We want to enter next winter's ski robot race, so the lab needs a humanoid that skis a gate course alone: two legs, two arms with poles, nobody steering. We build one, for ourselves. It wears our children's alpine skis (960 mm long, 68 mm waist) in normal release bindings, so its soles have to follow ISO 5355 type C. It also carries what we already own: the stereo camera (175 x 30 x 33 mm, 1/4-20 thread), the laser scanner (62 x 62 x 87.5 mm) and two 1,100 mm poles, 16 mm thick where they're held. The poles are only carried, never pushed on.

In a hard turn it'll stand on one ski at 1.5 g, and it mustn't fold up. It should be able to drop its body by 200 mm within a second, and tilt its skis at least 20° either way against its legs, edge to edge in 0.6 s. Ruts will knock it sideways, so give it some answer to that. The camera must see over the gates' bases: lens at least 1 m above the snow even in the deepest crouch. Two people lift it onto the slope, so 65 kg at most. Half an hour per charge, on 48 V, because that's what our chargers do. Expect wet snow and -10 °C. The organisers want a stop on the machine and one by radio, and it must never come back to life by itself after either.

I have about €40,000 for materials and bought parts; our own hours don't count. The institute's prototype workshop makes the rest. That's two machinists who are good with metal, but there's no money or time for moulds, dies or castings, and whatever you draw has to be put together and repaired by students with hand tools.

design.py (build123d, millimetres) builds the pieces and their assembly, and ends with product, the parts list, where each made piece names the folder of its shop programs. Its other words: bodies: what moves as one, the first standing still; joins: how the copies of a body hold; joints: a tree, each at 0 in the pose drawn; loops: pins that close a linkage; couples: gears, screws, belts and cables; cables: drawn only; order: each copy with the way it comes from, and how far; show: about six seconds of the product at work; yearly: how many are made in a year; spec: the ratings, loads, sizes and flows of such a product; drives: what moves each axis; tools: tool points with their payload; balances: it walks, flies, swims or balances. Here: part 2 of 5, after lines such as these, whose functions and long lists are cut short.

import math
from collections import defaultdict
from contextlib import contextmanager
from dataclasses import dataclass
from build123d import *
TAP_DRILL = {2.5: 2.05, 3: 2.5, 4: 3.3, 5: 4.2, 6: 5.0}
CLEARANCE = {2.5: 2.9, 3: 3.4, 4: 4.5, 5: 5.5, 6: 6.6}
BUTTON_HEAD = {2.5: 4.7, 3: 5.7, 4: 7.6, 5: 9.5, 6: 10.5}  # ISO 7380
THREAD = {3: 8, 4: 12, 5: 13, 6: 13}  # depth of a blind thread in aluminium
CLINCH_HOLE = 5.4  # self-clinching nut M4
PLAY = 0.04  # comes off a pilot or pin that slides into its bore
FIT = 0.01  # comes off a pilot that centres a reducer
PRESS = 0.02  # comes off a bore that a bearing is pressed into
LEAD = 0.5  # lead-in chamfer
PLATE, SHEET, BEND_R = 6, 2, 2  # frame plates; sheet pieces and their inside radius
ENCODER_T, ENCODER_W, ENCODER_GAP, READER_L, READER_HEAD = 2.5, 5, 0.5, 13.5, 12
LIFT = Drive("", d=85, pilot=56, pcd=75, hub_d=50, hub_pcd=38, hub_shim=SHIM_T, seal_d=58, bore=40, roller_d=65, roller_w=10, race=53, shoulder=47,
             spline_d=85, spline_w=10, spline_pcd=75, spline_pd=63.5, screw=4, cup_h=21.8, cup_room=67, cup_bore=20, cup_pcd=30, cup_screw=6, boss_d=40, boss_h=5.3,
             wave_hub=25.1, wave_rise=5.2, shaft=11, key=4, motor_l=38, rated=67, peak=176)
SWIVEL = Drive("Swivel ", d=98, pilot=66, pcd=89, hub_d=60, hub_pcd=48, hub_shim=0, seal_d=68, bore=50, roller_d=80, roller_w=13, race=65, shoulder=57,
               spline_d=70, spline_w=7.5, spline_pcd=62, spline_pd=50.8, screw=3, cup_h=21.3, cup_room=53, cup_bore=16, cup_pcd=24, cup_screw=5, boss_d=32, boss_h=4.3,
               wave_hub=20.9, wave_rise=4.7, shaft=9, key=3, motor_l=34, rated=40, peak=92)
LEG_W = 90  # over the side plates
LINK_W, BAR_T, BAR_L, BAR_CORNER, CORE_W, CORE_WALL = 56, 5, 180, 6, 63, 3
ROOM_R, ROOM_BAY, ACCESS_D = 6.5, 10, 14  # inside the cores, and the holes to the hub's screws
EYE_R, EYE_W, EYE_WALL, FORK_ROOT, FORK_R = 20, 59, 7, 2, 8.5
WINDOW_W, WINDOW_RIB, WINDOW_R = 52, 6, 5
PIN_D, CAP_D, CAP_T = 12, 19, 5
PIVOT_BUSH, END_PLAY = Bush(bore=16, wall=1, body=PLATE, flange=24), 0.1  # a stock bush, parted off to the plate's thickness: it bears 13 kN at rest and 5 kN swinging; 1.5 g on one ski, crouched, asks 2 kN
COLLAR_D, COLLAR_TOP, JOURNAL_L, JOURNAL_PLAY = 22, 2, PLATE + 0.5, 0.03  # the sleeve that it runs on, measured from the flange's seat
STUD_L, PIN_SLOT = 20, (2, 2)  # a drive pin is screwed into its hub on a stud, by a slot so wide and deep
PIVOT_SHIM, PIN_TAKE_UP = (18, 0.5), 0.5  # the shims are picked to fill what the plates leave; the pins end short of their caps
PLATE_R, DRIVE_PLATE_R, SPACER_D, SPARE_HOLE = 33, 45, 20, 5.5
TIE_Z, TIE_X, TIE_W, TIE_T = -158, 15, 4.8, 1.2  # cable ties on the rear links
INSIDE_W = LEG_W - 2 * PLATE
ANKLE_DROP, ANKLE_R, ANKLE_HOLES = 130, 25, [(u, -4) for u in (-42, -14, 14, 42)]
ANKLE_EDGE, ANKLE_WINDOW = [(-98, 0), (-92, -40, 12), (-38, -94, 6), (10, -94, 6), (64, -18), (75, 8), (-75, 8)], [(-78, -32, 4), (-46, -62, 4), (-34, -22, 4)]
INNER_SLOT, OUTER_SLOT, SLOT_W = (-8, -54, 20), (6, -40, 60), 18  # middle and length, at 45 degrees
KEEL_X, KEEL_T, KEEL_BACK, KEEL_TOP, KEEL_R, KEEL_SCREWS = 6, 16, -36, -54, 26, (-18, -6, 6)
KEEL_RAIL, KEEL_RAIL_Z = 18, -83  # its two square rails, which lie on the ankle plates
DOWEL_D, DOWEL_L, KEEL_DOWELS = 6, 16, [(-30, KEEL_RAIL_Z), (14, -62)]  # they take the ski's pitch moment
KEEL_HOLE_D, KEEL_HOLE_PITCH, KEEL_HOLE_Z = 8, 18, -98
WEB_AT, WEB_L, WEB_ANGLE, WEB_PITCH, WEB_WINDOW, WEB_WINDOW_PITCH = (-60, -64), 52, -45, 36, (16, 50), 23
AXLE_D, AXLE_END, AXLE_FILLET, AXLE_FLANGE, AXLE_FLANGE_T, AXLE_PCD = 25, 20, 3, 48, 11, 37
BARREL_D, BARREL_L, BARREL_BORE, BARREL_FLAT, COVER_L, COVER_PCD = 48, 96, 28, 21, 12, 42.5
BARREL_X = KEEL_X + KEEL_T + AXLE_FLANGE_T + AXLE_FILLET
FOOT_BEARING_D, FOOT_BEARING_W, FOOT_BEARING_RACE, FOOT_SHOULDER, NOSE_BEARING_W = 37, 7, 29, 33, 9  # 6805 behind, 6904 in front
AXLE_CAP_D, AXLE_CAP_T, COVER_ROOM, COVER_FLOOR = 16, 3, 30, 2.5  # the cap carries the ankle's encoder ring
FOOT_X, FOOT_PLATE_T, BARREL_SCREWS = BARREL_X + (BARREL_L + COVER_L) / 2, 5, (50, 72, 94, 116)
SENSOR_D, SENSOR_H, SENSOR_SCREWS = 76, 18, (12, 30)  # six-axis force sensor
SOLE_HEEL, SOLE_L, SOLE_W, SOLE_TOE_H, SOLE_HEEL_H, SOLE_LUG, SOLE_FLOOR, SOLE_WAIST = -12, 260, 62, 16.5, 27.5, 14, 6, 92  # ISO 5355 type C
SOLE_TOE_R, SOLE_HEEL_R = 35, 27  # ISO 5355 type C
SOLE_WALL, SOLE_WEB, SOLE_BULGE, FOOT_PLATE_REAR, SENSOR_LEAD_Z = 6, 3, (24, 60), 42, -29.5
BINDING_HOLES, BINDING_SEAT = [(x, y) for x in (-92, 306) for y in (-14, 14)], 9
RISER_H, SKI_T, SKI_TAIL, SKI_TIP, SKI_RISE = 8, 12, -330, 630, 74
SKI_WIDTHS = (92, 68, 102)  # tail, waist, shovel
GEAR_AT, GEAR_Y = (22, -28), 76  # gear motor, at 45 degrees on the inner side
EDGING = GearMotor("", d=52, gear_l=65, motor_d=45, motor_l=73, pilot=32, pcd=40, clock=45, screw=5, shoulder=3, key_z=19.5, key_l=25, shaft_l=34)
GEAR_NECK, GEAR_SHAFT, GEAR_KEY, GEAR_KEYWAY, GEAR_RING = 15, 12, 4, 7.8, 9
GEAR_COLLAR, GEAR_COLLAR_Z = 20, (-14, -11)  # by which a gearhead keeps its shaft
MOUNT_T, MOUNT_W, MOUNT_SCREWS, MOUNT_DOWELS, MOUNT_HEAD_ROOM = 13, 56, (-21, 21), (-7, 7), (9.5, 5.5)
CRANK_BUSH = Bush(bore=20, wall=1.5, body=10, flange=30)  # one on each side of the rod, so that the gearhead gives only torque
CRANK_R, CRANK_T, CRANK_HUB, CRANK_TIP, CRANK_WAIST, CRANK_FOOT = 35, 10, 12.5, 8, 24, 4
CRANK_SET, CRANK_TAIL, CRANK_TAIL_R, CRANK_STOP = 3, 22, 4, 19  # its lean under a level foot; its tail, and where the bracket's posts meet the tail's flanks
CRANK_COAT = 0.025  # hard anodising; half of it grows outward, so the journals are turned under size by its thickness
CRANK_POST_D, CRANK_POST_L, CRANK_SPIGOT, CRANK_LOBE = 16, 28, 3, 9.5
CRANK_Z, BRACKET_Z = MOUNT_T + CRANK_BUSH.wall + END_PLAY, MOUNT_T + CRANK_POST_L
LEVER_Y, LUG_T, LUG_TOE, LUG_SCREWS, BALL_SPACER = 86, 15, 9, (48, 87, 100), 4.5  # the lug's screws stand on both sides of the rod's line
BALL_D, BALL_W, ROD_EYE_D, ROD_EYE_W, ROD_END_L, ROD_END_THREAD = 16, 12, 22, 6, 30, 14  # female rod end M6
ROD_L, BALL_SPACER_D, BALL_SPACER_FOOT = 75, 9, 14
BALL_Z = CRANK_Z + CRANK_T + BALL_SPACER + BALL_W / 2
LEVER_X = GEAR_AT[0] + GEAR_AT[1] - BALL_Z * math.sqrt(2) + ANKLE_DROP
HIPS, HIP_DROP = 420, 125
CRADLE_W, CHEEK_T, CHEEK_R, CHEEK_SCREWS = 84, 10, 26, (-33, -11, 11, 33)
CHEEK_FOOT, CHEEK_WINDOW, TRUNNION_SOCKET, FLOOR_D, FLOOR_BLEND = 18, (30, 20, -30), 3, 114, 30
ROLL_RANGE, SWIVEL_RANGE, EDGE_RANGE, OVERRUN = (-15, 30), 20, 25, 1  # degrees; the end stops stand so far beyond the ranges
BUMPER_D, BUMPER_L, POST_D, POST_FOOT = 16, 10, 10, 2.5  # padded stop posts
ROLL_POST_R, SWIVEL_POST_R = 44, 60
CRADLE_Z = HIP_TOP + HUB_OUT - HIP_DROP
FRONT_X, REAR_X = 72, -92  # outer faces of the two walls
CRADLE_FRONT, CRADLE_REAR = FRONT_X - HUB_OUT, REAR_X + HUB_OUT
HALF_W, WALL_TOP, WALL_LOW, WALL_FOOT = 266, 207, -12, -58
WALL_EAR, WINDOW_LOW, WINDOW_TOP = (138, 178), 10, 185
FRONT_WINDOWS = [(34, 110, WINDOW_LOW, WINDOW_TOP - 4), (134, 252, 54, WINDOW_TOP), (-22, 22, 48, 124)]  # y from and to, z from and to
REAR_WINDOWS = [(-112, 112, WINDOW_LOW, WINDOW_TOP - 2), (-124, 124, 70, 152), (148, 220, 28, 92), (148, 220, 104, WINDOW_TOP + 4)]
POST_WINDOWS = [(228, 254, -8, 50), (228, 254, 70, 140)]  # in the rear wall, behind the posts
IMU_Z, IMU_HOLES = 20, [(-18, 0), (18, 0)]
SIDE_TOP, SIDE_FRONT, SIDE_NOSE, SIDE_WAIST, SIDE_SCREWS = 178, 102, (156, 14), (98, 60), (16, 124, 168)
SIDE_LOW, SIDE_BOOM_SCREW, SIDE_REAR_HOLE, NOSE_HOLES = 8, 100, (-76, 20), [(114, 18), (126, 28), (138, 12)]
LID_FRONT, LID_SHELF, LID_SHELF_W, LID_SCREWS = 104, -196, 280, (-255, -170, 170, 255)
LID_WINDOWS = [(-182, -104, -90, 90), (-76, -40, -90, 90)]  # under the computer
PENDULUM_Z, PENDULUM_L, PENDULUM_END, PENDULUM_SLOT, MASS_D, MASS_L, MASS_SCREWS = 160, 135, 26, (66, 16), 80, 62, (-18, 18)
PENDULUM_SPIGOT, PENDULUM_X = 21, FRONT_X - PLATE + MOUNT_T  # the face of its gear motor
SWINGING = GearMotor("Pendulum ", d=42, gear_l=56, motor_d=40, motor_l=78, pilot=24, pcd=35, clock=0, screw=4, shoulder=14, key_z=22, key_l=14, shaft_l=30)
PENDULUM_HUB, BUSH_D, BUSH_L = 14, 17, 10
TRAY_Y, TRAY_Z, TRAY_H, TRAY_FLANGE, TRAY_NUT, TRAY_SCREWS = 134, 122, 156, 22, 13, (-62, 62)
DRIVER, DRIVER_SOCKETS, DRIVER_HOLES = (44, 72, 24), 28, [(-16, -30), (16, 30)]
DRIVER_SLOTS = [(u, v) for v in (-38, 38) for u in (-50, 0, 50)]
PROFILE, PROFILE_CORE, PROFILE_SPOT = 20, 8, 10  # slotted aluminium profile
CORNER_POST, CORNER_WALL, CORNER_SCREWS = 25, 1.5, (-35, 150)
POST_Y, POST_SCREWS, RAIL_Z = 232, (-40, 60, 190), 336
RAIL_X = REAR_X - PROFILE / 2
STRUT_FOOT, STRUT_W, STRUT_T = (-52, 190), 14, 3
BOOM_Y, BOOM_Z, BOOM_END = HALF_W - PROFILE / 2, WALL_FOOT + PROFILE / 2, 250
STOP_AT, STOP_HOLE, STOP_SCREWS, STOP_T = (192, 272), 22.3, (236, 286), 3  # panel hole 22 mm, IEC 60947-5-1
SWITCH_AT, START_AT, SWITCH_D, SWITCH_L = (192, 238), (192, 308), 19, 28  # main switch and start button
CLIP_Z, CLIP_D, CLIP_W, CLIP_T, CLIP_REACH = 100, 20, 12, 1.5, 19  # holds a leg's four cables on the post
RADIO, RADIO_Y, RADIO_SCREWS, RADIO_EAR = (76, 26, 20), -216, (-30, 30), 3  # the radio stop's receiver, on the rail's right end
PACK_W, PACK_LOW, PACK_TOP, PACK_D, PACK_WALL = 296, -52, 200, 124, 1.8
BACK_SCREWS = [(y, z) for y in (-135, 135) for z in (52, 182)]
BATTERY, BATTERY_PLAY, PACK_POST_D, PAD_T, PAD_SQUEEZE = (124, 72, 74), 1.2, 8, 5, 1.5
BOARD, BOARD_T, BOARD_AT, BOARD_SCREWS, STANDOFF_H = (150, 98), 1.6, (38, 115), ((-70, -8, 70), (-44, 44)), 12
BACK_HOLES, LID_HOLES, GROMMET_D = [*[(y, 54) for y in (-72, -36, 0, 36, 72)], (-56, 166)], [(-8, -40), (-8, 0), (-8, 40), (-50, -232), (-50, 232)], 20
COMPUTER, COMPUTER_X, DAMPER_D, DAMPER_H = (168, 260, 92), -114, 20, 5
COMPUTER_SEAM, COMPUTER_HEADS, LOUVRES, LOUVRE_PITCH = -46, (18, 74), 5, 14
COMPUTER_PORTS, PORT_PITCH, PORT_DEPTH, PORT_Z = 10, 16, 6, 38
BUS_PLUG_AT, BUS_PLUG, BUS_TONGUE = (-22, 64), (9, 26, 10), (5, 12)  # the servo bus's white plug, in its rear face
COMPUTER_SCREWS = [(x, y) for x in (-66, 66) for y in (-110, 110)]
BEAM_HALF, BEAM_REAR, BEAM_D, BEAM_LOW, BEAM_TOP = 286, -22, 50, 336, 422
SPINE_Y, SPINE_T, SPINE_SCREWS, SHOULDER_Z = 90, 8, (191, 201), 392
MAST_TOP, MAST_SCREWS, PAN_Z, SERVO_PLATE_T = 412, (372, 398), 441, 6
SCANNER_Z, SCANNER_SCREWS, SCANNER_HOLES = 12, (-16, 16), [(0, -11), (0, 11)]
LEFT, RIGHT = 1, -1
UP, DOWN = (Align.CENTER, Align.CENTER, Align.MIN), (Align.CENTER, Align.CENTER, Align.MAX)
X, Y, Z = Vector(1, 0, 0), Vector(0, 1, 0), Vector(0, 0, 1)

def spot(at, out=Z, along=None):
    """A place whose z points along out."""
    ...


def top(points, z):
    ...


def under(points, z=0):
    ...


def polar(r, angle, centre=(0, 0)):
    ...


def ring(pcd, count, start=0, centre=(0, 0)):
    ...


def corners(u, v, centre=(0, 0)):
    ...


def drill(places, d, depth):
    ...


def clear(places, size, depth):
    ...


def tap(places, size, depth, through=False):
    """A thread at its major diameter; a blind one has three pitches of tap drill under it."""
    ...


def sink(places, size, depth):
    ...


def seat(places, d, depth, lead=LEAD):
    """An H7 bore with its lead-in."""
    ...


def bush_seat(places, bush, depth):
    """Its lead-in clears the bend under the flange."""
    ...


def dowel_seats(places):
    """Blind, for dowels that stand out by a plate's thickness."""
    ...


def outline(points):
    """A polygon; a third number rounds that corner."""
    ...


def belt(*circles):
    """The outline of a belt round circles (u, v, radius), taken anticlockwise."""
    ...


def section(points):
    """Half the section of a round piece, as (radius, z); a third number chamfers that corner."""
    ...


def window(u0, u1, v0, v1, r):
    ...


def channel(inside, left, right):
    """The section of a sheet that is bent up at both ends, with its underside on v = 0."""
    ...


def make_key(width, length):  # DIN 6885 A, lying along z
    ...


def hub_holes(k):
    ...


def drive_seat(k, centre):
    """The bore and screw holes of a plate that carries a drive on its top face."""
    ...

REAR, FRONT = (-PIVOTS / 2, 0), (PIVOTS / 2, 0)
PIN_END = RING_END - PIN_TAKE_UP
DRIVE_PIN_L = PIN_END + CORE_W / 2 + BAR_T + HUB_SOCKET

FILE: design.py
def hollow_pin(low, high):
    r = (PIN_D - PLAY / 2) / 2
    with BuildPart() as part:
        revolve(section([(0, low), (r, low, LEAD), (r, high, LEAD), (0, high)]), Axis.Z)
        Hole(TAP_DRILL[6] / 2)
        tap(top([(0, 0)], high) + under([(0, 0)], low), 6, THREAD[6], through=True)
    return part.part


def make_pivot_pin():
    return hollow_pin(-PIN_END, PIN_END)


def make_drive_pin():  # from the outer sleeve, z = 0, into the hub's socket. Its stud is as strong as the cap's screw: 16.7 kN proof load, against 7 kN of preload
    with BuildPart() as part:
        add(hollow_pin(0, DRIVE_PIN_L))
        Box(PIN_D, *PIN_SLOT, align=UP, mode=Mode.SUBTRACT)
    return part.part


def tube(outside, bore, length):
    with BuildPart() as part:
        revolve(section([(bore / 2, 0), (outside / 2, 0, LEAD), (outside / 2, length, LEAD), (bore / 2, length)]), Axis.Z)
    return part.part


def make_pivot_sleeve():  # clamped on the pin, and ground where its bush runs; z = 0 is the seat of the bush's flange
    r, bore, collar = (PIVOT_BUSH.bore - JOURNAL_PLAY) / 2, PIN_D / 2, PIVOT_BUSH.wall + END_PLAY
    with BuildPart() as part:
        revolve(section([(bore, -JOURNAL_L, 0.3), (r, -JOURNAL_L, 0.3), (r, collar), (COLLAR_D / 2, collar), (COLLAR_D / 2, COLLAR_TOP, 0.2), (bore, COLLAR_TOP, 0.3)]), Axis.Z)
    return part.part


def make_eye_spacer():
    return tube(PIVOT_BUSH.bore, PIN_D + 0.2, EYE_W - 2 * JOURNAL_L)


def make_hip_spacer():
    return tube(SPACER_D, PIN_D + 0.2, CORE_W - 0.1)


def make_ankle_spacer():
    return tube(SPACER_D, PIN_D + 0.2, (INSIDE_W - CORE_W) / 2)


def make_pivot_cap():
    with BuildPart() as part:
        revolve(section([(0, 0), (CAP_D / 2, 0), (CAP_D / 2, CAP_T, 1), (0, CAP_T)]), Axis.Z)
        sink(top([(0, 0)], CAP_T), 6, CAP_T)
    return part.part


# ---------------------------------------------------------------- ankle and foot
KEEL_HOLES = [(u, KEEL_RAIL_Z) for u in KEEL_SCREWS]
WEB_HOLES = [polar(r, WEB_ANGLE, WEB_AT) for r in (-WEB_PITCH / 2, WEB_PITCH / 2)]
MOUNT_HOLES_ON_PLATE, MOUNT_DOWELS_ON_PLATE = ([polar(r, -45, polar(MOUNT_T / 2, 225, GEAR_AT)) for r in row] for row in (MOUNT_SCREWS, MOUNT_DOWELS))
AXLE_HOLES, COVER_HOLES = ring(AXLE_PCD, 6), ring(COVER_PCD, 4, 45)
FOOT_READER_Z = AXLE_CAP_T + ENCODER_W / 2
SENSOR_HOLES = corners(*SENSOR_SCREWS, (FOOT_X, 0))


def ankle_plate(driven):
    *middle, length = INNER_SLOT if driven else OUTER_SLOT
    with BuildPart() as part:
        with BuildSketch():
            add(outline(ANKLE_EDGE))
            with Locations(REAR, FRONT):
                Circle(ANKLE_R)
            add(outline(ANKLE_WINDOW), mode=Mode.SUBTRACT)
            with Locations(tuple(middle)):
                SlotCenterToCenter(length, SLOT_W, rotation=45, mode=Mode.SUBTRACT)
        extrude(amount=PLATE)
        seat(top([REAR, FRONT], PLATE), PIN_D, PLATE)
        seat(top(KEEL_DOWELS, PLATE), DOWEL_D, PLATE)
        sink(top(KEEL_HOLES, PLATE), 5, PLATE)
        sink(top(WEB_HOLES, PLATE), 3, PLATE)
        drill(top(ANKLE_HOLES, PLATE), SPARE_HOLE, PLATE)
        if driven:
            sink(under(MOUNT_HOLES_ON_PLATE), 5, PLATE)
            seat(top(MOUNT_DOWELS_ON_PLATE, PLATE), DOWEL_D, PLATE)
    return part.part


def make_right_outer_ankle_plate():
    return ankle_plate(False)


def make_left_outer_ankle_plate():
    return mirror(make_right_outer_ankle_plate(), Plane.XZ)


def make_left_inner_ankle_plate():
    return ankle_plate(True)


def make_right_inner_ankle_plate():
    return mirror(make_left_inner_ankle_plate(), Plane.XZ)


def make_ankle_web():
    with BuildPart() as part:
        with BuildSketch():
            Rectangle(WEB_L, INSIDE_W)
            with GridLocations(WEB_WINDOW_PITCH, 0, 2, 1):
                RectangleRounded(*WEB_WINDOW, WINDOW_R, mode=Mode.SUBTRACT)
        extrude(amount=PLATE)
        tap([spot((u, side * INSIDE_W / 2, PLATE / 2), Y * side) for u in (-WEB_PITCH / 2, WEB_PITCH / 2) for side in (LEFT, RIGHT)], 3, THREAD[3])
    return part.part


def make_keel():  # joins the ankle plates and holds the foot's axle
    half, low, face, axle = INSIDE_W / 2, KEEL_RAIL_Z - KEEL_RAIL / 2, KEEL_X + KEEL_T, (0, -ANKLE_DROP)
    flank = [polar(KEEL_R, -15, axle), (half, low), (half, KEEL_TOP), (half - KEEL_RAIL, KEEL_TOP), (half - KEEL_RAIL, KEEL_RAIL_Z, FORK_R)]
    with BuildPart() as part:
        with BuildSketch(Plane.YZ.offset(KEEL_X)):
            add(outline(flank + [(-u, *rest) for u, *rest in flank[::-1]]))
            with Locations(axle):
                Circle(KEEL_R)
        extrude(amount=KEEL_T)
        with Locations(*[(KEEL_BACK, side * (half - KEEL_RAIL / 2), KEEL_RAIL_Z) for side in (LEFT, RIGHT)]):
            Box(face - KEEL_BACK, KEEL_RAIL, KEEL_RAIL, align=(Align.MIN, Align.CENTER, Align.CENTER))
        seat([spot((face, *axle), X)], PIN_D, KEEL_T)
        drill([spot((face, k * KEEL_HOLE_PITCH, KEEL_HOLE_Z), X) for k in (-1, 0, 1)], KEEL_HOLE_D, KEEL_T)
        sink([spot((KEEL_X, u, v - ANKLE_DROP), -X) for u, v in AXLE_HOLES], 5, KEEL_T)
        tap([spot((u, side * half, v), Y * side) for u, v in KEEL_HOLES for side in (LEFT, RIGHT)], 5, THREAD[5])
        dowel_seats([spot((u, side * half, v), Y * side) for u, v in KEEL_DOWELS for side in (LEFT, RIGHT)])
    return part.part


def make_foot_axle():  # z = 0 lies on the keel. The rear bearing floats on it, so that no shoulder notches its root
    pilot, r, nose = (PIN_D - PLAY) / 2, (AXLE_D - PLAY / 2) / 2, (AXLE_END - PLAY / 2) / 2
    front = AXLE_FLANGE_T + AXLE_FILLET + BARREL_L
    with BuildPart() as part:
        revolve(section([(0, -8), (pilot, -8, LEAD), (pilot, 0), (AXLE_FLANGE / 2, 0, LEAD), (AXLE_FLANGE / 2, AXLE_FLANGE_T, LEAD), (r, AXLE_FLANGE_T),
                         (r, front - NOSE_BEARING_W, LEAD), (nose, front - NOSE_BEARING_W), (nose, front - PIN_TAKE_UP, LEAD), (0, front - PIN_TAKE_UP)]), Axis.Z)
        fillet(part.edges().filter_by(GeomType.CIRCLE).filter_by_position(Axis.Z, AXLE_FLANGE_T - 0.1, AXLE_FLANGE_T + 0.1).sort_by(SortBy.RADIUS)[0], AXLE_FILLET)
        tap(under(AXLE_HOLES), 5, AXLE_FLANGE_T, through=True)
        tap(top([(0, 0)], front - PIN_TAKE_UP), 6, THREAD[6])
    return part.part


def make_axle_cap():
    collar, glued, high = AXLE_D / 2 - LEAD, (AXLE_CAP_D - PLAY) / 2, AXLE_CAP_T + ENCODER_W
    with BuildPart() as part:
        revolve(section([(0, 0), (collar, 0), (collar, AXLE_CAP_T - 1), (glued + 1, AXLE_CAP_T - 1), (glued + 1, AXLE_CAP_T), (glued, AXLE_CAP_T), (glued, high, LEAD), (0, high)]), Axis.Z)
        sink(top([(0, 0)], high), 6, high)
    return part.part


def make_foot_barrel():  # its flat looks toward -y
    r, bore, seat_r, shoulder, rear, front = BARREL_D / 2, BARREL_BORE / 2, (FOOT_BEARING_D - PRESS) / 2, FOOT_SHOULDER / 2, FOOT_BEARING_W, BARREL_L - NOSE_BEARING_W
    with BuildPart() as part:
        revolve(section([(seat_r, 0, LEAD), (r, 0, 1), (r, BARREL_L, LEAD), (seat_r, BARREL_L, LEAD), (seat_r, front), (shoulder, front), (shoulder, front - 1), (bore, front - 1),
                         (bore, rear + 1), (shoulder, rear + 1), (shoulder, rear), (seat_r, rear)]), Axis.Z)
        with Locations((0, -BARREL_FLAT, 0)):
            Box(BARREL_D, r, BARREL_L, align=(Align.CENTER, Align.MAX, Align.MIN), mode=Mode.SUBTRACT)
        tap([spot((0, -BARREL_FLAT, x - BARREL_X), -Y) for x in BARREL_SCREWS], 5, BARREL_FLAT - bore + 1, through=True)
        tap(top(COVER_HOLES, BARREL_L), 2.5, 10)
    return part.part


FOOT_READER_AT = spot((BARREL_D / 2, 0, FOOT_READER_Z), X)


def make_barrel_cover():  # keeps the snow off the front bearing, and holds the encoder's reader
    with BuildPart() as part:
        revolve(section([(0, COVER_L - COVER_FLOOR), (COVER_ROOM / 2, COVER_L - COVER_FLOOR), (COVER_ROOM / 2, 0, LEAD), (BARREL_D / 2, 0, LEAD), (BARREL_D / 2, COVER_L, LEAD), (0, COVER_L)]), Axis.Z)
        clear(top(COVER_HOLES, COVER_L), 2.5, COVER_L)
        tap([FOOT_READER_AT], 6, (BARREL_D - COVER_ROOM) / 2 + 1, through=True)
    return part.part


def make_right_foot_plate():
    half, wing, rear, front = SENSOR_D / 2, LEVER_Y + LUG_T / 2 + 2, FOOT_PLATE_REAR, BARREL_X + BARREL_L - 1
    with BuildPart() as part:
        extrude(outline([(rear, -half, 14), (front, -half, 14), (front, half, 14), (LUG_SCREWS[-1] + 8, wing, 8), (LUG_SCREWS[0] - 8, wing, 6)]), FOOT_PLATE_T)
        sink(under([(x, 0) for x in BARREL_SCREWS] + [(x, LEVER_Y) for x in LUG_SCREWS]), 5, FOOT_PLATE_T)
        clear(top(SENSOR_HOLES, FOOT_PLATE_T), 4, FOOT_PLATE_T)
    return part.part


def make_left_foot_plate():
    return mirror(make_right_foot_plate(), Plane.XZ)


LUG_FACE = polar(BALL_SPACER + BALL_W / 2, 225, (LEVER_X, 0))


def make_rod_lug():  # its toe runs forward under the rod's end
    deck, tail, toe = LUG_TOE - BARREL_FLAT, LUG_SCREWS[0] - 7, LUG_SCREWS[-1] + 6
    crest, root = polar(LUG_T / 2, 135, LUG_FACE), polar(BALL_SPACER_FOOT, -45, LUG_FACE)
    with BuildPart() as part:
        extrude(outline([(tail, -BARREL_FLAT), (toe, -BARREL_FLAT), (toe, deck, 2), (root[0] + deck - root[1], deck), (*root, ROOM_R), crest, (tail, crest[1], 5)]), LUG_T)
        tap([spot((*LUG_FACE, LUG_T / 2), (1, 1, 0), Z)], 6, 10.5)
        tap([spot((LUG_SCREWS[0], -BARREL_FLAT, LUG_T / 2), -Y)], 5, 11)
        tap([spot((x, -BARREL_FLAT, LUG_T / 2), -Y) for x in LUG_SCREWS[1:]], 5, LUG_TOE, through=True)
    return part.part


def gear_frame(inward):
    """The gearhead's face, on the ankle."""
    return spot((GEAR_AT[0], inward * GEAR_Y, GEAR_AT[1]), (-1, 0, -1), Vector(-1, 0, 1) * inward)


def crank_angle(inward, edge):
    """Where the crank stands when the foot is rolled by edge."""
    def lever(angle):
        return (gear_frame(inward).inverse() * Pos(0, 0, -ANKLE_DROP) * Rot(angle, 0, 0) * Pos(LEVER_X, inward * LEVER_Y, 0)).position - Z * BALL_Z
    rod, ball = (lever(0) - Vector(polar(CRANK_R, 90 + inward * CRANK_SET))).length, lever(edge)
    reach = math.degrees(math.acos((ball.length ** 2 + CRANK_R ** 2 - rod ** 2) / (2 * CRANK_R * math.hypot(ball.X, ball.Y))))
    bearing = math.degrees(math.atan2(-ball.X, ball.Y))
    return bearing - math.copysign(reach, bearing)


# The crank's tail meets a post just beyond each end of the edging range, long before dead centre
CRANK_ENDS = [crank_angle(LEFT, way * (EDGE_RANGE + OVERRUN)) for way in (1, -1)]
CRANK_MIDDLE, CRANK_SWING = sum(CRANK_ENDS) / 2, abs(CRANK_ENDS[0] - CRANK_ENDS[1]) / 2
TAIL_FLANK = CRANK_SWING - math.degrees(math.asin((CRANK_HUB - CRANK_TAIL_R) / CRANK_TAIL))  # the way that it looks at the post
CRANK_POST = polar(CRANK_STOP, TAIL_FLANK - 90, polar(CRANK_HUB + CRANK_POST_D / 2, TAIL_FLANK))
CRANK_POSTS = [CRANK_POST, (-CRANK_POST[0], CRANK_POST[1])]


def gear_holes(g):
    return ring(g.pcd, 4, g.clock)


def gear_key_at(g):
    return Pos(0, GEAR_SHAFT / 2 - 0.5, g.key_z)


def mount_foot(row):
    return [spot((u, LEG_W / 2 - GEAR_Y, MOUNT_T / 2), -Y) for u in row]


def make_gear_mount():
    foot, half = LEG_W / 2 - GEAR_Y, MOUNT_W / 2
    with BuildPart() as part:
        extrude(belt((half - 1, foot + 1, 1), (*CRANK_POSTS[0], CRANK_LOBE), (0, 0, EDGING.d / 2 + 1), (*CRANK_POSTS[1], CRANK_LOBE), (1 - half, foot + 1, 1)), MOUNT_T)
        seat(under([(0, 0)]), EDGING.pilot, MOUNT_T - CRANK_BUSH.body)
        bush_seat(top([(0, 0)], MOUNT_T), CRANK_BUSH, CRANK_BUSH.body)
        seat(top(CRANK_POSTS, MOUNT_T), PIN_D, CRANK_SPIGOT)
        tap(under(CRANK_POSTS), 5, MOUNT_T, through=True)
        clear(top(gear_holes(EDGING), MOUNT_T), EDGING.screw, MOUNT_T)
        drill(top(gear_holes(EDGING), MOUNT_T), *MOUNT_HEAD_ROOM)
        tap(mount_foot(MOUNT_SCREWS), 5, THREAD[5])
        dowel_seats(mount_foot(MOUNT_DOWELS))
    return part.part


def make_crank_post():  # its spigots line the bracket up with the mount
    r, spigot, bore, tip = CRANK_POST_D / 2, (PIN_D - FIT) / 2, CLEARANCE[5] / 2, CRANK_SPIGOT - PIN_TAKE_UP
    with BuildPart() as part:
        revolve(section([(bore, -tip), (spigot, -tip, LEAD), (spigot, 0), (r, 0), (r, CRANK_POST_L), (spigot, CRANK_POST_L),
                         (spigot, CRANK_POST_L + tip, LEAD), (bore, CRANK_POST_L + tip)]), Axis.Z)
    return part.part


def make_crank_bracket():  # holds the crank's far bush; z = 0 lies on the posts
    with BuildPart() as part:
        extrude(belt((*CRANK_POSTS[0], CRANK_LOBE), (0, 0, CRANK_BUSH.flange / 2 + LEAD), (*CRANK_POSTS[1], CRANK_LOBE)), CRANK_BUSH.body)
        bush_seat(under([(0, 0)]), CRANK_BUSH, CRANK_BUSH.body)
        seat(under(CRANK_POSTS), PIN_D, CRANK_SPIGOT)
        clear(under(CRANK_POSTS), 5, CRANK_BUSH.body)
    return part.part


def keyed_bore(low, high):
    """For a gear motor's shaft, with the keyway toward +y."""
    seat(under([(0, 0)], low), GEAR_SHAFT, high - low)
    with Locations((0, GEAR_KEYWAY, low)):  # DIN 6885
        Box(GEAR_KEY, 4, high - low, align=(Align.CENTER, Align.MAX, Align.MIN), mode=Mode.SUBTRACT)


def make_right_crank():  # a shaft with a journal at each end; its arm points along +y, and it shares the gear motor's z
    r, waist, hub = (CRANK_BUSH.bore - JOURNAL_PLAY - CRANK_COAT) / 2, CRANK_WAIST / 2, (0, 0, CRANK_HUB)
    shoulder, end = BRACKET_Z - CRANK_BUSH.wall - END_PLAY, BRACKET_Z + CRANK_BUSH.body
    with BuildPart() as part:
        revolve(section([(0, CRANK_FOOT), (r, CRANK_FOOT, LEAD), (r, CRANK_Z), (waist, CRANK_Z), (waist, shoulder), (r, shoulder), (r, end, LEAD), (0, end)]), Axis.Z)
        extrude(Plane.XY.offset(CRANK_Z) * belt((0, CRANK_R, CRANK_TIP), hub, (*polar(CRANK_TAIL, -90 - CRANK_MIDDLE), CRANK_TAIL_R), hub), CRANK_T)
        keyed_bore(CRANK_FOOT, end)
        tap(top([(0, CRANK_R)], CRANK_Z + CRANK_T), 6, CRANK_T, through=True)
    return part.part


def make_left_crank():
    return mirror(make_right_crank(), Plane.YZ)


def make_ball_spacer():  # slim at the ball, z = 0, and wide where it is clamped
    with BuildPart() as part:
        revolve(section([(0, 0), (BALL_SPACER_D / 2, 0), (BALL_SPACER_D / 2, 1.5), (BALL_SPACER_FOOT / 2, BALL_SPACER - 1),
                         (BALL_SPACER_FOOT / 2, BALL_SPACER), (0, BALL_SPACER)]), Axis.Z)
        Hole(6.1 / 2)
    return part.part


def sole_outline():
    """ISO 5355 type C: the heel's and the toe's arcs, on which the binding centres the sole and lets it go."""
    toe, half, (near, far), heel = SOLE_HEEL + SOLE_L, SOLE_W / 2, SOLE_BULGE, (SOLE_HEEL + SOLE_HEEL_R, 0)
    run = FOOT_X - far - heel[0]
    tangent = math.degrees(math.atan2(half, run) + math.acos(SOLE_HEEL_R / math.hypot(run, half)))
    wing = math.degrees(math.asin(half / SOLE_TOE_R))
    edge = [polar(SOLE_HEEL_R, tangent, heel), (FOOT_X - far, half, 30), (FOOT_X - near, SOLE_WAIST / 2, 30), (FOOT_X + near, SOLE_WAIST / 2, 30), (FOOT_X + far, half, 30),
            polar(SOLE_TOE_R, wing, (toe - SOLE_TOE_R, 0))]
    with BuildSketch() as shape:
        add(outline(edge + [(x, -y, *r) for x, y, *r in edge[::-1]]))
        for (x, y), end in ((edge[0], SOLE_HEEL), (edge[-1], toe)):
            with BuildLine():
                ThreePointArc((x, y), (end, 0), (x, -y))
                Line((x, -y), (x, y))
            make_face()
    return shape.sketch


def make_sole():  # z = 0 is its underside
    toe, half, room = SOLE_HEEL + SOLE_L, SOLE_W / 2, SENSOR_D / 2 + 2
    with BuildPart() as part:
        extrude(sole_outline(), SOLE_HEEL_H, dir=Z)
        with Locations((SOLE_HEEL + SOLE_LUG, 0, SOLE_TOE_H)):
            Box(SOLE_L, SOLE_WAIST, SOLE_HEEL_H, align=(Align.MIN, Align.CENTER, Align.MIN), mode=Mode.SUBTRACT)
        with BuildSketch(Plane.XY.offset(SOLE_FLOOR)):
            with Locations((FOOT_X, 0)):
                Circle(room)
        extrude(amount=SOLE_HEEL_H, mode=Mode.SUBTRACT)
        with BuildSketch(Plane.XY.offset(SOLE_WEB)):
            for start, end in ((SOLE_HEEL + SOLE_LUG + SOLE_WALL, FOOT_X - room), (FOOT_X + room, toe - SOLE_LUG)):
                add(window(start + SOLE_WALL, end - SOLE_WALL, SOLE_WALL - half, half - SOLE_WALL, 9))
        extrude(amount=SOLE_HEEL_H, mode=Mode.SUBTRACT)
        sink(under(SENSOR_HOLES), 4, SOLE_FLOOR)
    return part.part


def make_force_sensor():
    with BuildPart() as part:
        with Locations((FOOT_X, 0, 0)):
            Cylinder(SENSOR_D / 2, SENSOR_H, align=UP)
        chamfer(part.edges().filter_by(GeomType.CIRCLE), 1)
        drill(top(SENSOR_HOLES, SENSOR_H) + under(SENSOR_HOLES), 4, 8.5)
    return part.part


def make_gearhead(g):
    r, pilot, neck, (low, high) = g.d / 2, g.pilot / 2 - FIT, GEAR_NECK / 2 + 0.1, GEAR_COLLAR_Z
    seams = [(r - deep, z + rise) for z in (GEAR_RING - g.gear_l, -2 * GEAR_RING) for deep, rise in ((0, -LEAD), (LEAD, 0), (0, LEAD))]  # of its two end rings
    with BuildPart() as part:
        revolve(section([(0, -g.gear_l), (r, -g.gear_l, 1), *seams, (r, 0, 1), (pilot, 0), (pilot, 2), (neck, 2),
                         (neck, high), (GEAR_COLLAR / 2, high), (GEAR_COLLAR / 2, low), (0, low)]), Axis.Z)
        drill(top(gear_holes(g), 0), g.screw, 10)
    return part.part


def make_gear_motor(g):
    r, end = g.motor_d / 2, g.end
    with BuildPart() as part:
        revolve(section([(0, end), (r - 2, end, 2), (r - 2, end + 14), (r, end + 14, 1), (r, -g.gear_l), (0, -g.gear_l)]), Axis.Z)
        with Locations((0, r, end + 7)):
            Box(18, 12, 10)
    return part.part


def make_gear_shaft(g):
    neck, collar, low, high = GEAR_NECK / 2, GEAR_COLLAR / 2 - END_PLAY, GEAR_COLLAR_Z[0] + END_PLAY, GEAR_COLLAR_Z[1] - END_PLAY
    with BuildPart() as part:
        revolve(section([(0, low), (collar, low), (collar, high), (neck, high), (neck, g.shoulder), (GEAR_SHAFT / 2, g.shoulder),
                         (GEAR_SHAFT / 2, g.shaft_l, LEAD), (0, g.shaft_l)]), Axis.Z)
        add(gear_key_at(g) * make_key(GEAR_KEY, g.key_l), mode=Mode.SUBTRACT)
    return part.part


def make_rod_end():  # the bore runs along z, the shank along x
    with BuildPart() as part:
        Cylinder(ROD_EYE_D / 2, ROD_EYE_W)
        with BuildSketch(Plane.YZ.offset(ROD_END_L)):
            Circle(4.8)
        extrude(amount=BALL_D / 2 + 1.5 - ROD_END_L)
        with BuildSketch(Plane.YZ.offset(ROD_END_L)):
            RegularPolygon(5.5, 6, major_radius=False)
        extrude(amount=-5)
        drill([spot((ROD_END_L, 0, 0), X)], 6, ROD_END_THREAD)
        Sphere(BALL_D / 2 + 0.03, mode=Mode.SUBTRACT)
        Cylinder(0.46 * BALL_D, ROD_EYE_W, mode=Mode.SUBTRACT)
    return part.part


def make_rod_ball():
    with BuildPart() as part:
        Sphere(BALL_D / 2)
        Box(BALL_D + 1, BALL_D + 1, BALL_W, mode=Mode.INTERSECT)
        Hole(3)
    return part.part


def make_threaded_rod(length):
    with BuildPart() as part:
        Cylinder(3, length, align=DOWN)
    return part.part


def make_ski():  # z = 0 is its running surface
    tail, waist, shovel = (w / 2 for w in SKI_WIDTHS)
    bend = SKI_TIP - 150
    with BuildPart() as part:
        with BuildSketch(Plane.XZ):
            with BuildLine():
                Polyline((bend, 7), (BINDING_HOLES[-1][0] + 40, SKI_T), (BINDING_HOLES[0][0] - 40, SKI_T), (SKI_TAIL, 6), (SKI_TAIL, 0), (bend, 0))
                TangentArc((bend, 0), (SKI_TIP + 4, SKI_RISE), tangent=(1, 0))
                Line((SKI_TIP + 4, SKI_RISE), (SKI_TIP, SKI_RISE + 3))
                TangentArc((bend, 7), (SKI_TIP, SKI_RISE + 3), tangent=(1, 0))
            make_face()
        extrude(amount=shovel + 5, both=True)
        with BuildSketch():
            with BuildLine():
                ThreePointArc((SKI_TAIL + 15, -tail), (FOOT_X, -waist), (bend, -shovel))
                Spline((bend, -shovel), (SKI_TIP - 45, -0.8 * shovel), (SKI_TIP - 2, 0), tangents=((1, 0), (0, 1)))
                Polyline((SKI_TAIL + 15, -tail), (SKI_TAIL + 1, 14 - tail), (SKI_TAIL + 1, 0))
                mirror(about=Plane.XZ)
            make_face()
        extrude(amount=SKI_RISE + 10, both=True, mode=Mode.INTERSECT)
        drill(top(BINDING_HOLES, SKI_T), 5, 10)
    return part.part


def make_binding_rail():  # z = 0 is the sole's underside
    with BuildPart() as part:
        extrude(window(BINDING_HOLES[0][0] - 36, BINDING_HOLES[-1][0] + 28, -28, 28, 14), -RISER_H)
        clear(top(BINDING_HOLES, 0), 5, RISER_H)
    return part.part


def make_binding_toe():  # toe and heel are drawn shut and without their release springs
    toe = SOLE_HEEL + SOLE_L
    with BuildPart() as part:
        extrude(Plane.XZ * outline([(toe - 14, 0), (toe + 82, 0), (toe + 82, 24, 18), (toe + 20, 36, 120), (toe - 32, 30), (toe - 32, 25), (toe - 14, 21)]), SOLE_W / 2 + 6, both=True)
        extrude(outline([(toe - 32, -24, 8), (toe - 8, -SOLE_W / 2 - 5, 24), (toe + 82, -27, 22), (toe + 82, 27, 22), (toe - 8, SOLE_W / 2 + 5, 24), (toe - 32, 24, 8)]), 50, mode=Mode.INTERSECT)
        extrude(sole_outline(), SOLE_TOE_H, dir=Z, mode=Mode.SUBTRACT)
        clear(top(BINDING_HOLES[2:], 50), 5, 50)
        drill(top(BINDING_HOLES[2:], 50), 10, 50 - BINDING_SEAT)
    return part.part


def make_binding_heel():
    with BuildPart() as part:
        extrude(Plane.XZ * outline([(SOLE_HEEL - 104, 0), (SOLE_HEEL + 10, 0), (SOLE_HEEL + 10, SOLE_HEEL_H + 8, 4), (SOLE_HEEL - 46, 72), (SOLE_HEEL - 66, 68),
                                    (SOLE_HEEL - 52, 16, 12), (SOLE_HEEL - 104, 12, 6)]), SOLE_W / 2 + 6, both=True)
        extrude(outline([(SOLE_HEEL - 104, -24, 10), (SOLE_HEEL - 30, -22, 30), (SOLE_HEEL - 4, -SOLE_W / 2 - 4, 10), (SOLE_HEEL + 12, -SOLE_W / 2 - 4),
                         (SOLE_HEEL + 12, SOLE_W / 2 + 4), (SOLE_HEEL - 4, SOLE_W / 2 + 4, 10), (SOLE_HEEL - 30, 22, 30), (SOLE_HEEL - 104, 24, 10)]), 80, mode=Mode.INTERSECT)
        extrude(sole_outline(), SOLE_HEEL_H, dir=Z, mode=Mode.SUBTRACT)
        clear(top(BINDING_HOLES[:2], 20), 5, 20)
        drill(top(BINDING_HOLES[:2], 20), 10, 20 - BINDING_SEAT)
    return part.part


def make_heel_lever():
    with BuildPart() as part:
        extrude(Plane.XZ * outline([(SOLE_HEEL - 66, 68), (SOLE_HEEL - 46, 72), (SOLE_HEEL - 62, 90, 6), (SOLE_HEEL - 74, 84, 5)]), 20, both=True)
    return part.part


# ---------------------------------------------------------------- pelvis
HIP_AXES = [(side * HIPS / 2, 0) for side in (LEFT, RIGHT)]
BETWEEN_WALLS, MID_X = FRONT_X - REAR_X - 2 * PLATE, (FRONT_X + REAR_X) / 2

TRAY_HOLES = [(side * (TRAY_Y - TRAY_NUT), TRAY_Z + v) for side in (LEFT, RIGHT) for v in TRAY_SCREWS]
SPINE_HOLES = [(side * SPINE_Y, z) for side in (LEFT, RIGHT) for z in SPINE_SCREWS]
CORNER_Y = HALF_W + SHEET - CORNER_POST / 2
ROLL_SWING = (ROLL_RANGE[1] - ROLL_RANGE[0]) / 2 + OVERRUN  # of the post in the rear cheek's slot, each way
ROLL_POSTS = {side: polar(ROLL_POST_R, side * sum(ROLL_RANGE) / 2 - 90, (side * HIPS / 2, 0)) for side in (LEFT, RIGHT)}
SWIVEL_POST_ANGLE = math.degrees(math.asin((INSIDE_W - BUMPER_D) / 2 / SWIVEL_POST_R)) - SWIVEL_RANGE - OVERRUN  # the hip plates meet the posts
SWIVEL_POSTS = [polar(SWIVEL_POST_R, 180 + way * SWIVEL_POST_ANGLE) for way in (1, -1)]


def pelvis_wall(windows):
    """What the two walls share, with u along y and v along z."""
    half = [(WALL_EAR[0], WALL_LOW, 20), (WALL_EAR[1], WALL_FOOT, 30), (HALF_W, WALL_FOOT, 3), (HALF_W, WALL_TOP, 3)]
    with BuildPart() as part:
        with BuildSketch():
            add(outline(half + [(-u, *rest) for u, *rest in half[::-1]]))
            for u0, u1, v0, v1 in windows:
                for low, high in {(u0, u1), (-u1, -u0)}:
                    add(window(low, high, v0, v1, 12), mode=Mode.SUBTRACT)
        extrude(amount=PLATE)
        tap([spot((side * HALF_W, z, PLATE / 2), X * side) for side in (LEFT, RIGHT) for z in SIDE_SCREWS], 3, THREAD[3])
        tap([spot((y, WALL_TOP, PLATE / 2), Y) for y in LID_SCREWS], 3, THREAD[3])
        sink(top(TRAY_HOLES + SPINE_HOLES, PLATE), 4, PLATE)
    return part.part


def make_front_wall():
    with BuildPart() as part:
        add(pelvis_wall(FRONT_WINDOWS))
        for centre in HIP_AXES:
            drive_seat(LIFT, centre)
        seat(top([(0, PENDULUM_Z)], PLATE), PENDULUM_SPIGOT, PLATE)
        sink(under([(u, PENDULUM_Z + v) for u, v in gear_holes(SWINGING)]), SWINGING.screw, PLATE)
        sink(under([(side * BOOM_Y, BOOM_Z) for side in (LEFT, RIGHT)]), 5, PLATE)
        tap(top([(u, IMU_Z + v) for u, v in IMU_HOLES], PLATE), 3, PLATE, through=True)
    return part.part


def make_rear_wall():
    with BuildPart() as part:
        add(pelvis_wall(REAR_WINDOWS + POST_WINDOWS))
        bush_seat(under(HIP_AXES), PIVOT_BUSH, PLATE)
        sink(top(ROLL_POSTS.values(), PLATE), 6, PLATE)
        tap(top(BACK_SCREWS + [(side * CORNER_Y, z) for side in (LEFT, RIGHT) for z in CORNER_SCREWS], PLATE), 4, PLATE, through=True)
        tap(top([(side * POST_Y, z) for side in (LEFT, RIGHT) for z in POST_SCREWS], PLATE), 5, PLATE, through=True)
    return part.part


SIDE_HOLES = [(x, z) for x in (REAR_X + PLATE / 2, FRONT_X - PLATE / 2) for z in SIDE_SCREWS]


def make_side_plate():
    toe = FRONT_X - PLATE  # the cradle swings out behind it
    with BuildPart() as part:
        extrude(outline([(REAR_X, SIDE_LOW, 2), (toe, SIDE_LOW, 8), (toe, WALL_FOOT, 2), (SIDE_BOOM_SCREW + 10, WALL_FOOT, 8), (*SIDE_NOSE, 12), (*SIDE_WAIST, 10),
                         (SIDE_FRONT, SIDE_TOP, 2), (REAR_X, SIDE_TOP, 2)]), SHEET)
        clear(top(SIDE_HOLES, SHEET), 3, SHEET)
        clear(top([(SIDE_BOOM_SCREW, BOOM_Z)], SHEET), 5, SHEET)
        drill(top([SIDE_REAR_HOLE, *NOSE_HOLES], SHEET), SPARE_HOLE, SHEET)
    return part.part


LID_WALL_HOLES = [(x, y) for x in (REAR_X + PLATE / 2, FRONT_X - PLATE / 2) for y in LID_SCREWS]
COMPUTER_HOLES = [(COMPUTER_X + x, y) for x, y in COMPUTER_SCREWS]


def make_lid():  # z = 0 is its underside
    skirt = WALL_TOP + SHEET - SIDE_TOP
    with BuildPart() as part:
        extrude(Plane((LID_FRONT, 0, SHEET), x_dir=Y, z_dir=-X) * channel(2 * HALF_W, skirt, skirt), LID_FRONT - REAR_X)
        extrude(outline([(LID_SHELF, -LID_SHELF_W / 2, 10), (REAR_X, -LID_SHELF_W / 2), (REAR_X, LID_SHELF_W / 2), (LID_SHELF, LID_SHELF_W / 2, 10)]), SHEET)
        with BuildSketch():
            with Locations(*[(BEAM_REAR + BEAM_D / 2, side * SPINE_Y) for side in (LEFT, RIGHT)]):
                RectangleRounded(BEAM_D + 2, SPINE_T + 1, 0.5)
            for edges in LID_WINDOWS:
                add(window(*edges, 12))
        extrude(amount=SHEET, mode=Mode.SUBTRACT)
        clear(top(LID_WALL_HOLES, SHEET), 3, SHEET)
        clear(top(COMPUTER_HOLES, SHEET), 4, SHEET)
        drill(top(LID_HOLES, SHEET), GROMMET_D, SHEET)
        drill([spot((STRUT_FOOT[0], side * (HALF_W + SHEET), STRUT_FOOT[1] - WALL_TOP), Y * side) for side in (LEFT, RIGHT)], CLINCH_HOLE, SHEET)
    return part.part


def cheek(opening):
    foot = CRADLE_Z + CHEEK_FOOT
    with BuildPart() as part:
        with BuildSketch():
            add(outline([(-CRADLE_W / 2, CRADLE_Z), (CRADLE_W / 2, CRADLE_Z), (CRADLE_W / 2, foot), polar(CHEEK_R, 15), polar(CHEEK_R, 165), (-CRADLE_W / 2, foot)]))
            Circle(CHEEK_R)
            add(opening, mode=Mode.SUBTRACT)
        extrude(amount=CHEEK_T)
        tap([spot((u, CRADLE_Z, CHEEK_T / 2), -Y) for u in CHEEK_SCREWS], 5, THREAD[5])
    return part.part


def make_front_cheek():
    foot, (wide, slim, high) = CRADLE_Z + CHEEK_FOOT, CHEEK_WINDOW
    with BuildPart() as part:
        add(cheek(outline([(u, v, WINDOW_R) for u, v in ((-wide, foot), (wide, foot), (slim, high), (-slim, high))])))
        seat(top([(0, 0)], CHEEK_T), PIN_D, CHEEK_T)
        sink(under(hub_holes(LIFT)), 6, CHEEK_T)
    return part.part


def make_rear_cheek():  # the ends of its slot are the hip roll's stops
    swing = ROLL_SWING - math.degrees(LEAD / ROLL_POST_R)
    with BuildSketch() as slot:
        SlotArc(Edge.make_three_point_arc(*[polar(ROLL_POST_R, way * swing - 90) for way in (-1, 0, 1)]), BUMPER_D + 2 * LEAD)
    with BuildPart() as part:
        add(cheek(slot.sketch))
        seat(top([(0, 0)], CHEEK_T), PIN_D, TRUNNION_SOCKET)
        tap(top([(0, 0)], CHEEK_T - TRUNNION_SOCKET), 6, CHEEK_T - TRUNNION_SOCKET, through=True)
    return part.part


def make_stop_post():  # its bumper is pushed on
    foot, r, length = BUMPER_D / 2 - 0.5, POST_D / 2, POST_FOOT + BUMPER_L
    with BuildPart() as part:
        revolve(section([(0, 0), (foot, 0, 0.3), (foot, POST_FOOT, 0.3), (r, POST_FOOT), (r, length, LEAD), (0, length)]), Axis.Z)
        tap(under([(0, 0)]), 6, length, through=True)
    return part.part


def make_trunnion():
    return tube(PIN_D - PLAY / 2, CLEARANCE[6], JOURNAL_L + COLLAR_TOP + PIVOT_SHIM[1] + TRUNNION_SOCKET - 2 * PIN_TAKE_UP)


def make_cradle_floor():
    with BuildPart() as part:
        with BuildSketch() as plan:
            add(window(CRADLE_REAR - 1.5, CRADLE_FRONT + 1.5, -CRADLE_W / 2, CRADLE_W / 2, 3))
            Circle(FLOOR_D / 2)
            fillet(plan.vertices().sort_by_distance((0, 0, 0))[:4], FLOOR_BLEND)
        extrude(amount=PLATE)
        drive_seat(SWIVEL, (0, 0))
        sink(under([(x, y) for x in (CRADLE_FRONT - CHEEK_T / 2, CRADLE_REAR + CHEEK_T / 2) for y in CHEEK_SCREWS]), 5, PLATE)
        sink(top(SWIVEL_POSTS, PLATE), 6, PLATE)
    return part.part


MASS_HOLES = [(0, PENDULUM_L + v) for v in MASS_SCREWS]


def make_pendulum_mount():  # between the wall and the gear motor, whose z it shares; it holds the bush
    r, spigot, flange = SWINGING.d / 2, (PENDULUM_SPIGOT - PLAY) / 2, MOUNT_T - PLATE
    with BuildPart() as part:
        revolve(section([(SWINGING.pilot / 2, 0, LEAD), (r, 0, LEAD), (r, flange, LEAD), (spigot, flange), (spigot, MOUNT_T, LEAD), (BUSH_D / 2, MOUNT_T, LEAD),
                         (BUSH_D / 2, MOUNT_T - BUSH_L), (SWINGING.pilot / 2, MOUNT_T - BUSH_L)]), Axis.Z)
        clear(under(gear_holes(SWINGING)), SWINGING.screw, flange)
    return part.part


def make_pendulum_arm():  # it points along +y
    with BuildPart() as part:
        with BuildSketch():
            add(belt((0, 0, PENDULUM_HUB), (0, PENDULUM_L, PENDULUM_END)))
            with Locations((0, PENDULUM_L / 2 + 2)):
                SlotOverall(*PENDULUM_SLOT, rotation=90, mode=Mode.SUBTRACT)
        extrude(amount=CHEEK_T)
        keyed_bore(0, CHEEK_T)
        tap([spot((0, -PENDULUM_HUB, CHEEK_T / 2), -Y)], 4, PENDULUM_HUB - GEAR_SHAFT / 2 + 1, through=True)
        sink(under(MASS_HOLES), 6, CHEEK_T)
    return part.part


def make_pendulum_mass():
    with BuildPart() as part:
        revolve(section([(0, -MASS_L), (MASS_D / 2, -MASS_L, 2), (MASS_D / 2, 0, 2), (0, 0)]), Axis.Z)
        tap(top([(0, v) for v in MASS_SCREWS], 0), 6, THREAD[6])
    return part.part


def make_driver_tray():  # the drivers lie under z = 0
    with BuildPart() as part:
        extrude(Plane.XZ * channel(BETWEEN_WALLS - 2 * SHEET, TRAY_FLANGE, TRAY_FLANGE), TRAY_H / 2, both=True)
        clear(top([(u + a, v + b) for u, v in DRIVER_SLOTS for a, b in DRIVER_HOLES], SHEET), 3, SHEET)
        drill([spot((side * BETWEEN_WALLS / 2, v, TRAY_NUT), X * side) for side in (LEFT, RIGHT) for v in TRAY_SCREWS], CLINCH_HOLE, SHEET)
    return part.part


def make_motor_driver():
    w, h, t = DRIVER
    with BuildPart() as part:
        Box(w, h, t - 8, align=DOWN)
        with Locations((0, -DRIVER_SOCKETS, 8 - t), (0, DRIVER_SOCKETS, 8 - t)):  # keyed sockets: motor and feedback; supply and bus
            Box(w - 6, 10, 8, align=DOWN)
        drill(top(DRIVER_HOLES, 0), 3, 8)
    return part.part


def profile_points():
    """Slotted aluminium profile 20 x 20, slot 6."""
    side = [(10, -10), (10, -3), (8.2, -3), (8.2, -5.5), (6.7, -5.5), (4, -2.8), (4, 2.8), (6.7, 5.5), (8.2, 5.5), (8.2, 3), (10, 3)]
    return [(u * c - v * s, u * s + v * c) for c, s in ((1, 0), (0, 1), (-1, 0), (0, -1)) for u, v in side]


def profile(start, end, tapped_ends=(), cleared=(), tapped=()):
    """Along z, with its cross holes along x. cleared: (z, the side of the screw's head)."""
    with BuildPart() as part:
        extrude(Plane.XY.offset(start) * outline(profile_points()), end - start)
        for z in tapped_ends:
            tap([spot((0, 0, z), Z if z == end else -Z)], 5, THREAD[5])
        for z, side in cleared:
            clear([spot((side * PROFILE / 2, 0, z), X * side)], 5, PROFILE)
            drill([spot((side * PROFILE / 2, 0, z), X * side)], PROFILE_SPOT, (PROFILE - PROFILE_CORE) / 2)
        for z in tapped:
            tap([spot((PROFILE_CORE / 2, 0, z), X)], 5, PROFILE_CORE, through=True)
    return part.part


POST_HEADS = [(z, -1) for z in POST_SCREWS]
RAIL_HEADS = [(-POST_Y, 1), (0, -1), (POST_Y, 1)]
CROSS_BAR_HEADS = [(-BOOM_Y, 1), (BOOM_Y, 1)]


def make_post():
    return profile(WALL_FOOT, RAIL_Z - PROFILE / 2, [RAIL_Z - PROFILE / 2], POST_HEADS, (CLIP_Z, *STOP_SCREWS))


def make_rail():
    with BuildPart() as part:
        add(profile(-HALF_W - SHEET, HALF_W + SHEET, [-HALF_W - SHEET, HALF_W + SHEET], RAIL_HEADS))
        tap([spot((0, PROFILE_CORE / 2, RADIO_Y + y), Y) for y in RADIO_SCREWS], 5, PROFILE_CORE, through=True)
    return part.part


def make_boom():
    return profile(FRONT_X, BOOM_END, [FRONT_X, BOOM_END], (), [SIDE_BOOM_SCREW])


def make_cross_bar():
    return profile(-HALF_W, HALF_W, (), CROSS_BAR_HEADS, SCANNER_SCREWS)


def make_mast():
    return profile(RAIL_Z + PROFILE / 2, MAST_TOP, [RAIL_Z + PROFILE / 2], (), MAST_SCREWS)


def make_corner_post():
    with BuildPart() as part:
        with BuildSketch(Plane.XY.offset(WALL_FOOT)):
            Rectangle(CORNER_POST, CORNER_POST)
            Rectangle(CORNER_POST - 2 * CORNER_WALL, CORNER_POST - 2 * CORNER_WALL, mode=Mode.SUBTRACT)
        extrude(amount=SIDE_TOP - WALL_FOOT)
        clear([spot((CORNER_POST / 2, 0, z), X) for z in CORNER_SCREWS], 4, CORNER_WALL)
        drill([spot((-CORNER_POST / 2, 0, z), -X) for z in CORNER_SCREWS], 8.5, CORNER_WALL)  # for the screws' heads
    return part.part


def make_strut():
    with BuildPart() as part:
        extrude(belt((RAIL_X, RAIL_Z, STRUT_W / 2), (*STRUT_FOOT, STRUT_W / 2)), STRUT_T)
        clear(top([(RAIL_X, RAIL_Z)], STRUT_T), 5, STRUT_T)
        clear(top([STRUT_FOOT], STRUT_T), 4, STRUT_T)
    return part.part


def make_stop_plate():
    with BuildPart() as part:
        extrude(window(STOP_AT[0] - 24, POST_Y + PROFILE / 2, SWITCH_AT[1] - 18, START_AT[1] + 16, 5), STOP_T)
        drill(top([STOP_AT], STOP_T), STOP_HOLE, STOP_T)
        drill(top([SWITCH_AT, START_AT], STOP_T), SWITCH_D + 0.3, STOP_T)
        clear(top([(POST_Y, z) for z in STOP_SCREWS], STOP_T), 5, STOP_T)
    return part.part


def make_main_switch():
    r = SWITCH_D / 2
    with BuildPart() as part:
        revolve(section([(0, -SWITCH_L), (r - 1.5, -SWITCH_L, 1), (r - 1.5, -14), (r, -14, 1), (r, 0), (r + 1.5, 0), (r + 1.5, 2, 1), (r - 2, 2), (r - 2, 1.5), (0, 1.5)]), Axis.Z)
    return part.part


def make_switch_nut():
    with BuildPart() as part:
        with BuildSketch(Plane.XY.offset(-STOP_T)):
            RegularPolygon(11, 6, major_radius=False)
            Circle(SWITCH_D / 2, mode=Mode.SUBTRACT)
        extrude(amount=-3)
    return part.part


def make_cable_clip():  # its foot lies on z = 0, and the cables run along y
    r = CLIP_D / 2
    with BuildPart() as part:
        with BuildSketch(Plane.XZ):
            add(window(-7, CLIP_REACH, 0, 2 * CLIP_T, 0.5))
            with Locations((CLIP_REACH, r + CLIP_T)):
                Circle(r + CLIP_T)
                Circle(r, mode=Mode.SUBTRACT)
        extrude(amount=CLIP_W / 2, both=True)
        clear(top([(0, 0)], 2 * CLIP_T), 5, 2 * CLIP_T)
    return part.part


def make_boom_tie():  # round the boom and the scanner's two cables, which lie toward +y
    half = PROFILE / 2
    with BuildPart() as part:
        for t, mode in ((TIE_T, Mode.ADD), (0, Mode.SUBTRACT)):
            extrude(outline([(-half - t, -half - t), (half + t, -half - t), (half + t, half + t), (7 + t, half + 5.2 + t, 2), (-5 - t, half + 5.2 + t, 2), (-half - t, half + t)]), TIE_W / 2, both=True, mode=mode)
        with Locations((half + 2.5, 0, 0)):
            Box(5, 7, TIE_W + 2)
    return part.part


def make_stop_button():
    with BuildPart() as part:
        revolve(section([(0, -13), (11, -13, 1), (11, 0), (14.5, 0), (14.5, 11, 1), (9, 11), (9, 20), (20, 22), (20, 32), (15, 37), (0, 39)]), Axis.Z)
    return part.part


def make_stop_contacts():
    with BuildPart() as part:
        with Locations((0, 0, -STOP_T)):
            Cylinder(14.5, 14, align=DOWN)
        with Locations((0, 0, -STOP_T - 14)):
            Box(30, 22, 30, align=DOWN)
        drill(top([(0, 0)], -STOP_T), 22, 13)
    return part.part


def make_radio_stop():
    w, h, t = RADIO
    with BuildPart() as part:
        extrude(window(-w / 2, w / 2, -h / 2, h / 2, 5), t)
        fillet(part.edges().group_by(Axis.Z)[-1], 3)
        clear(top([(u, 0) for u in RADIO_SCREWS], t), 5, t)
        drill(top([(u, 0) for u in RADIO_SCREWS], t), BUTTON_HEAD[5] + 1, t - RADIO_EAR)
    return part.part


def make_inertial_unit():
    with BuildPart() as part:
        extrude(window(-22, 22, -12, 12, 3), 3)
        extrude(window(-14, 14, -18, 18, 3), 11)
        clear(top(IMU_HOLES, 3), 3, 3)
    return part.part


def make_computer():
    d, w, h = COMPUTER
    with BuildPart() as part:
        extrude(window(-d / 2, d / 2, -w / 2, w / 2, 8), h)
        chamfer(part.edges().group_by(Axis.Z)[-1], 3)
        with Locations((-d / 2, COMPUTER_SEAM, h / 2)):  # the seam and screws of its rear covers
            Box(2, 2, h, mode=Mode.SUBTRACT)
        with Locations(*[spot((-d / 2, side * (w / 2 - 14), z), -X) for side in (LEFT, RIGHT) for z in COMPUTER_HEADS]):
            Cone(3.8, 2.2, 2.2, align=UP)
        with BuildSketch(Plane.YZ):  # hooded louvres, which open downward
            with Locations((w / 2, h / 2)), GridLocations(0, LOUVRE_PITCH, 1, LOUVRES):
                Polygon((0, -5), (6, -5), (0, 5), align=None)
        extrude(amount=d / 2 - 20, both=True)
        with BuildSketch(Plane.YZ.offset(d / 2)):  # sockets, each with a sealing boot
            with Locations((0, PORT_Z)), GridLocations(PORT_PITCH, 0, COMPUTER_PORTS, 1):
                Rectangle(PORT_PITCH - 3, 8)
        extrude(amount=-PORT_DEPTH, mode=Mode.SUBTRACT)
        with Locations(spot((-d / 2, *BUS_PLUG_AT), -X, -Y)):
            Box(*BUS_TONGUE, PORT_DEPTH, align=DOWN, mode=Mode.SUBTRACT)
        drill(under(COMPUTER_SCREWS), 4, 8)
    return part.part


def make_bus_plug():  # its cable leaves along +y
    w, length, t = BUS_PLUG
    with BuildPart() as part:
        extrude(window(-w / 2, w / 2, -w, length - w, 3), t)
        Box(*BUS_TONGUE, PORT_DEPTH - LEAD, align=DOWN)
    return part.part


def make_port_panel():  # the bright end of the graphics card
    d, w, h = COMPUTER
    with BuildPart() as part:
        with BuildSketch(Plane.XZ.offset(w / 2)):
            add(window(-d / 2 + 28, -d / 2 + 88, 16, h - 8, 5))
            with Locations((-d / 2 + 58, h / 2 + 4)), GridLocations(26, 32, 2, 2):
                Rectangle(15, 6, mode=Mode.SUBTRACT)
        extrude(amount=2)
    return part.part


# ---------------------------------------------------------------- pack: u along y, v along z, and z toward the front from the rear wall's back
PACK_POST_L, CLAMP_POST_L = PACK_D - PACK_WALL - SHEET, BATTERY[2] + PAD_T - PAD_SQUEEZE
BOARD_HOLES = [(u, v) for u in BOARD_SCREWS[0] for v in BOARD_SCREWS[1]]
UNIT_HOLES, RELAY_HOLES = [(0, -16), (0, 16)], [(-38, 0), (38, 0)]
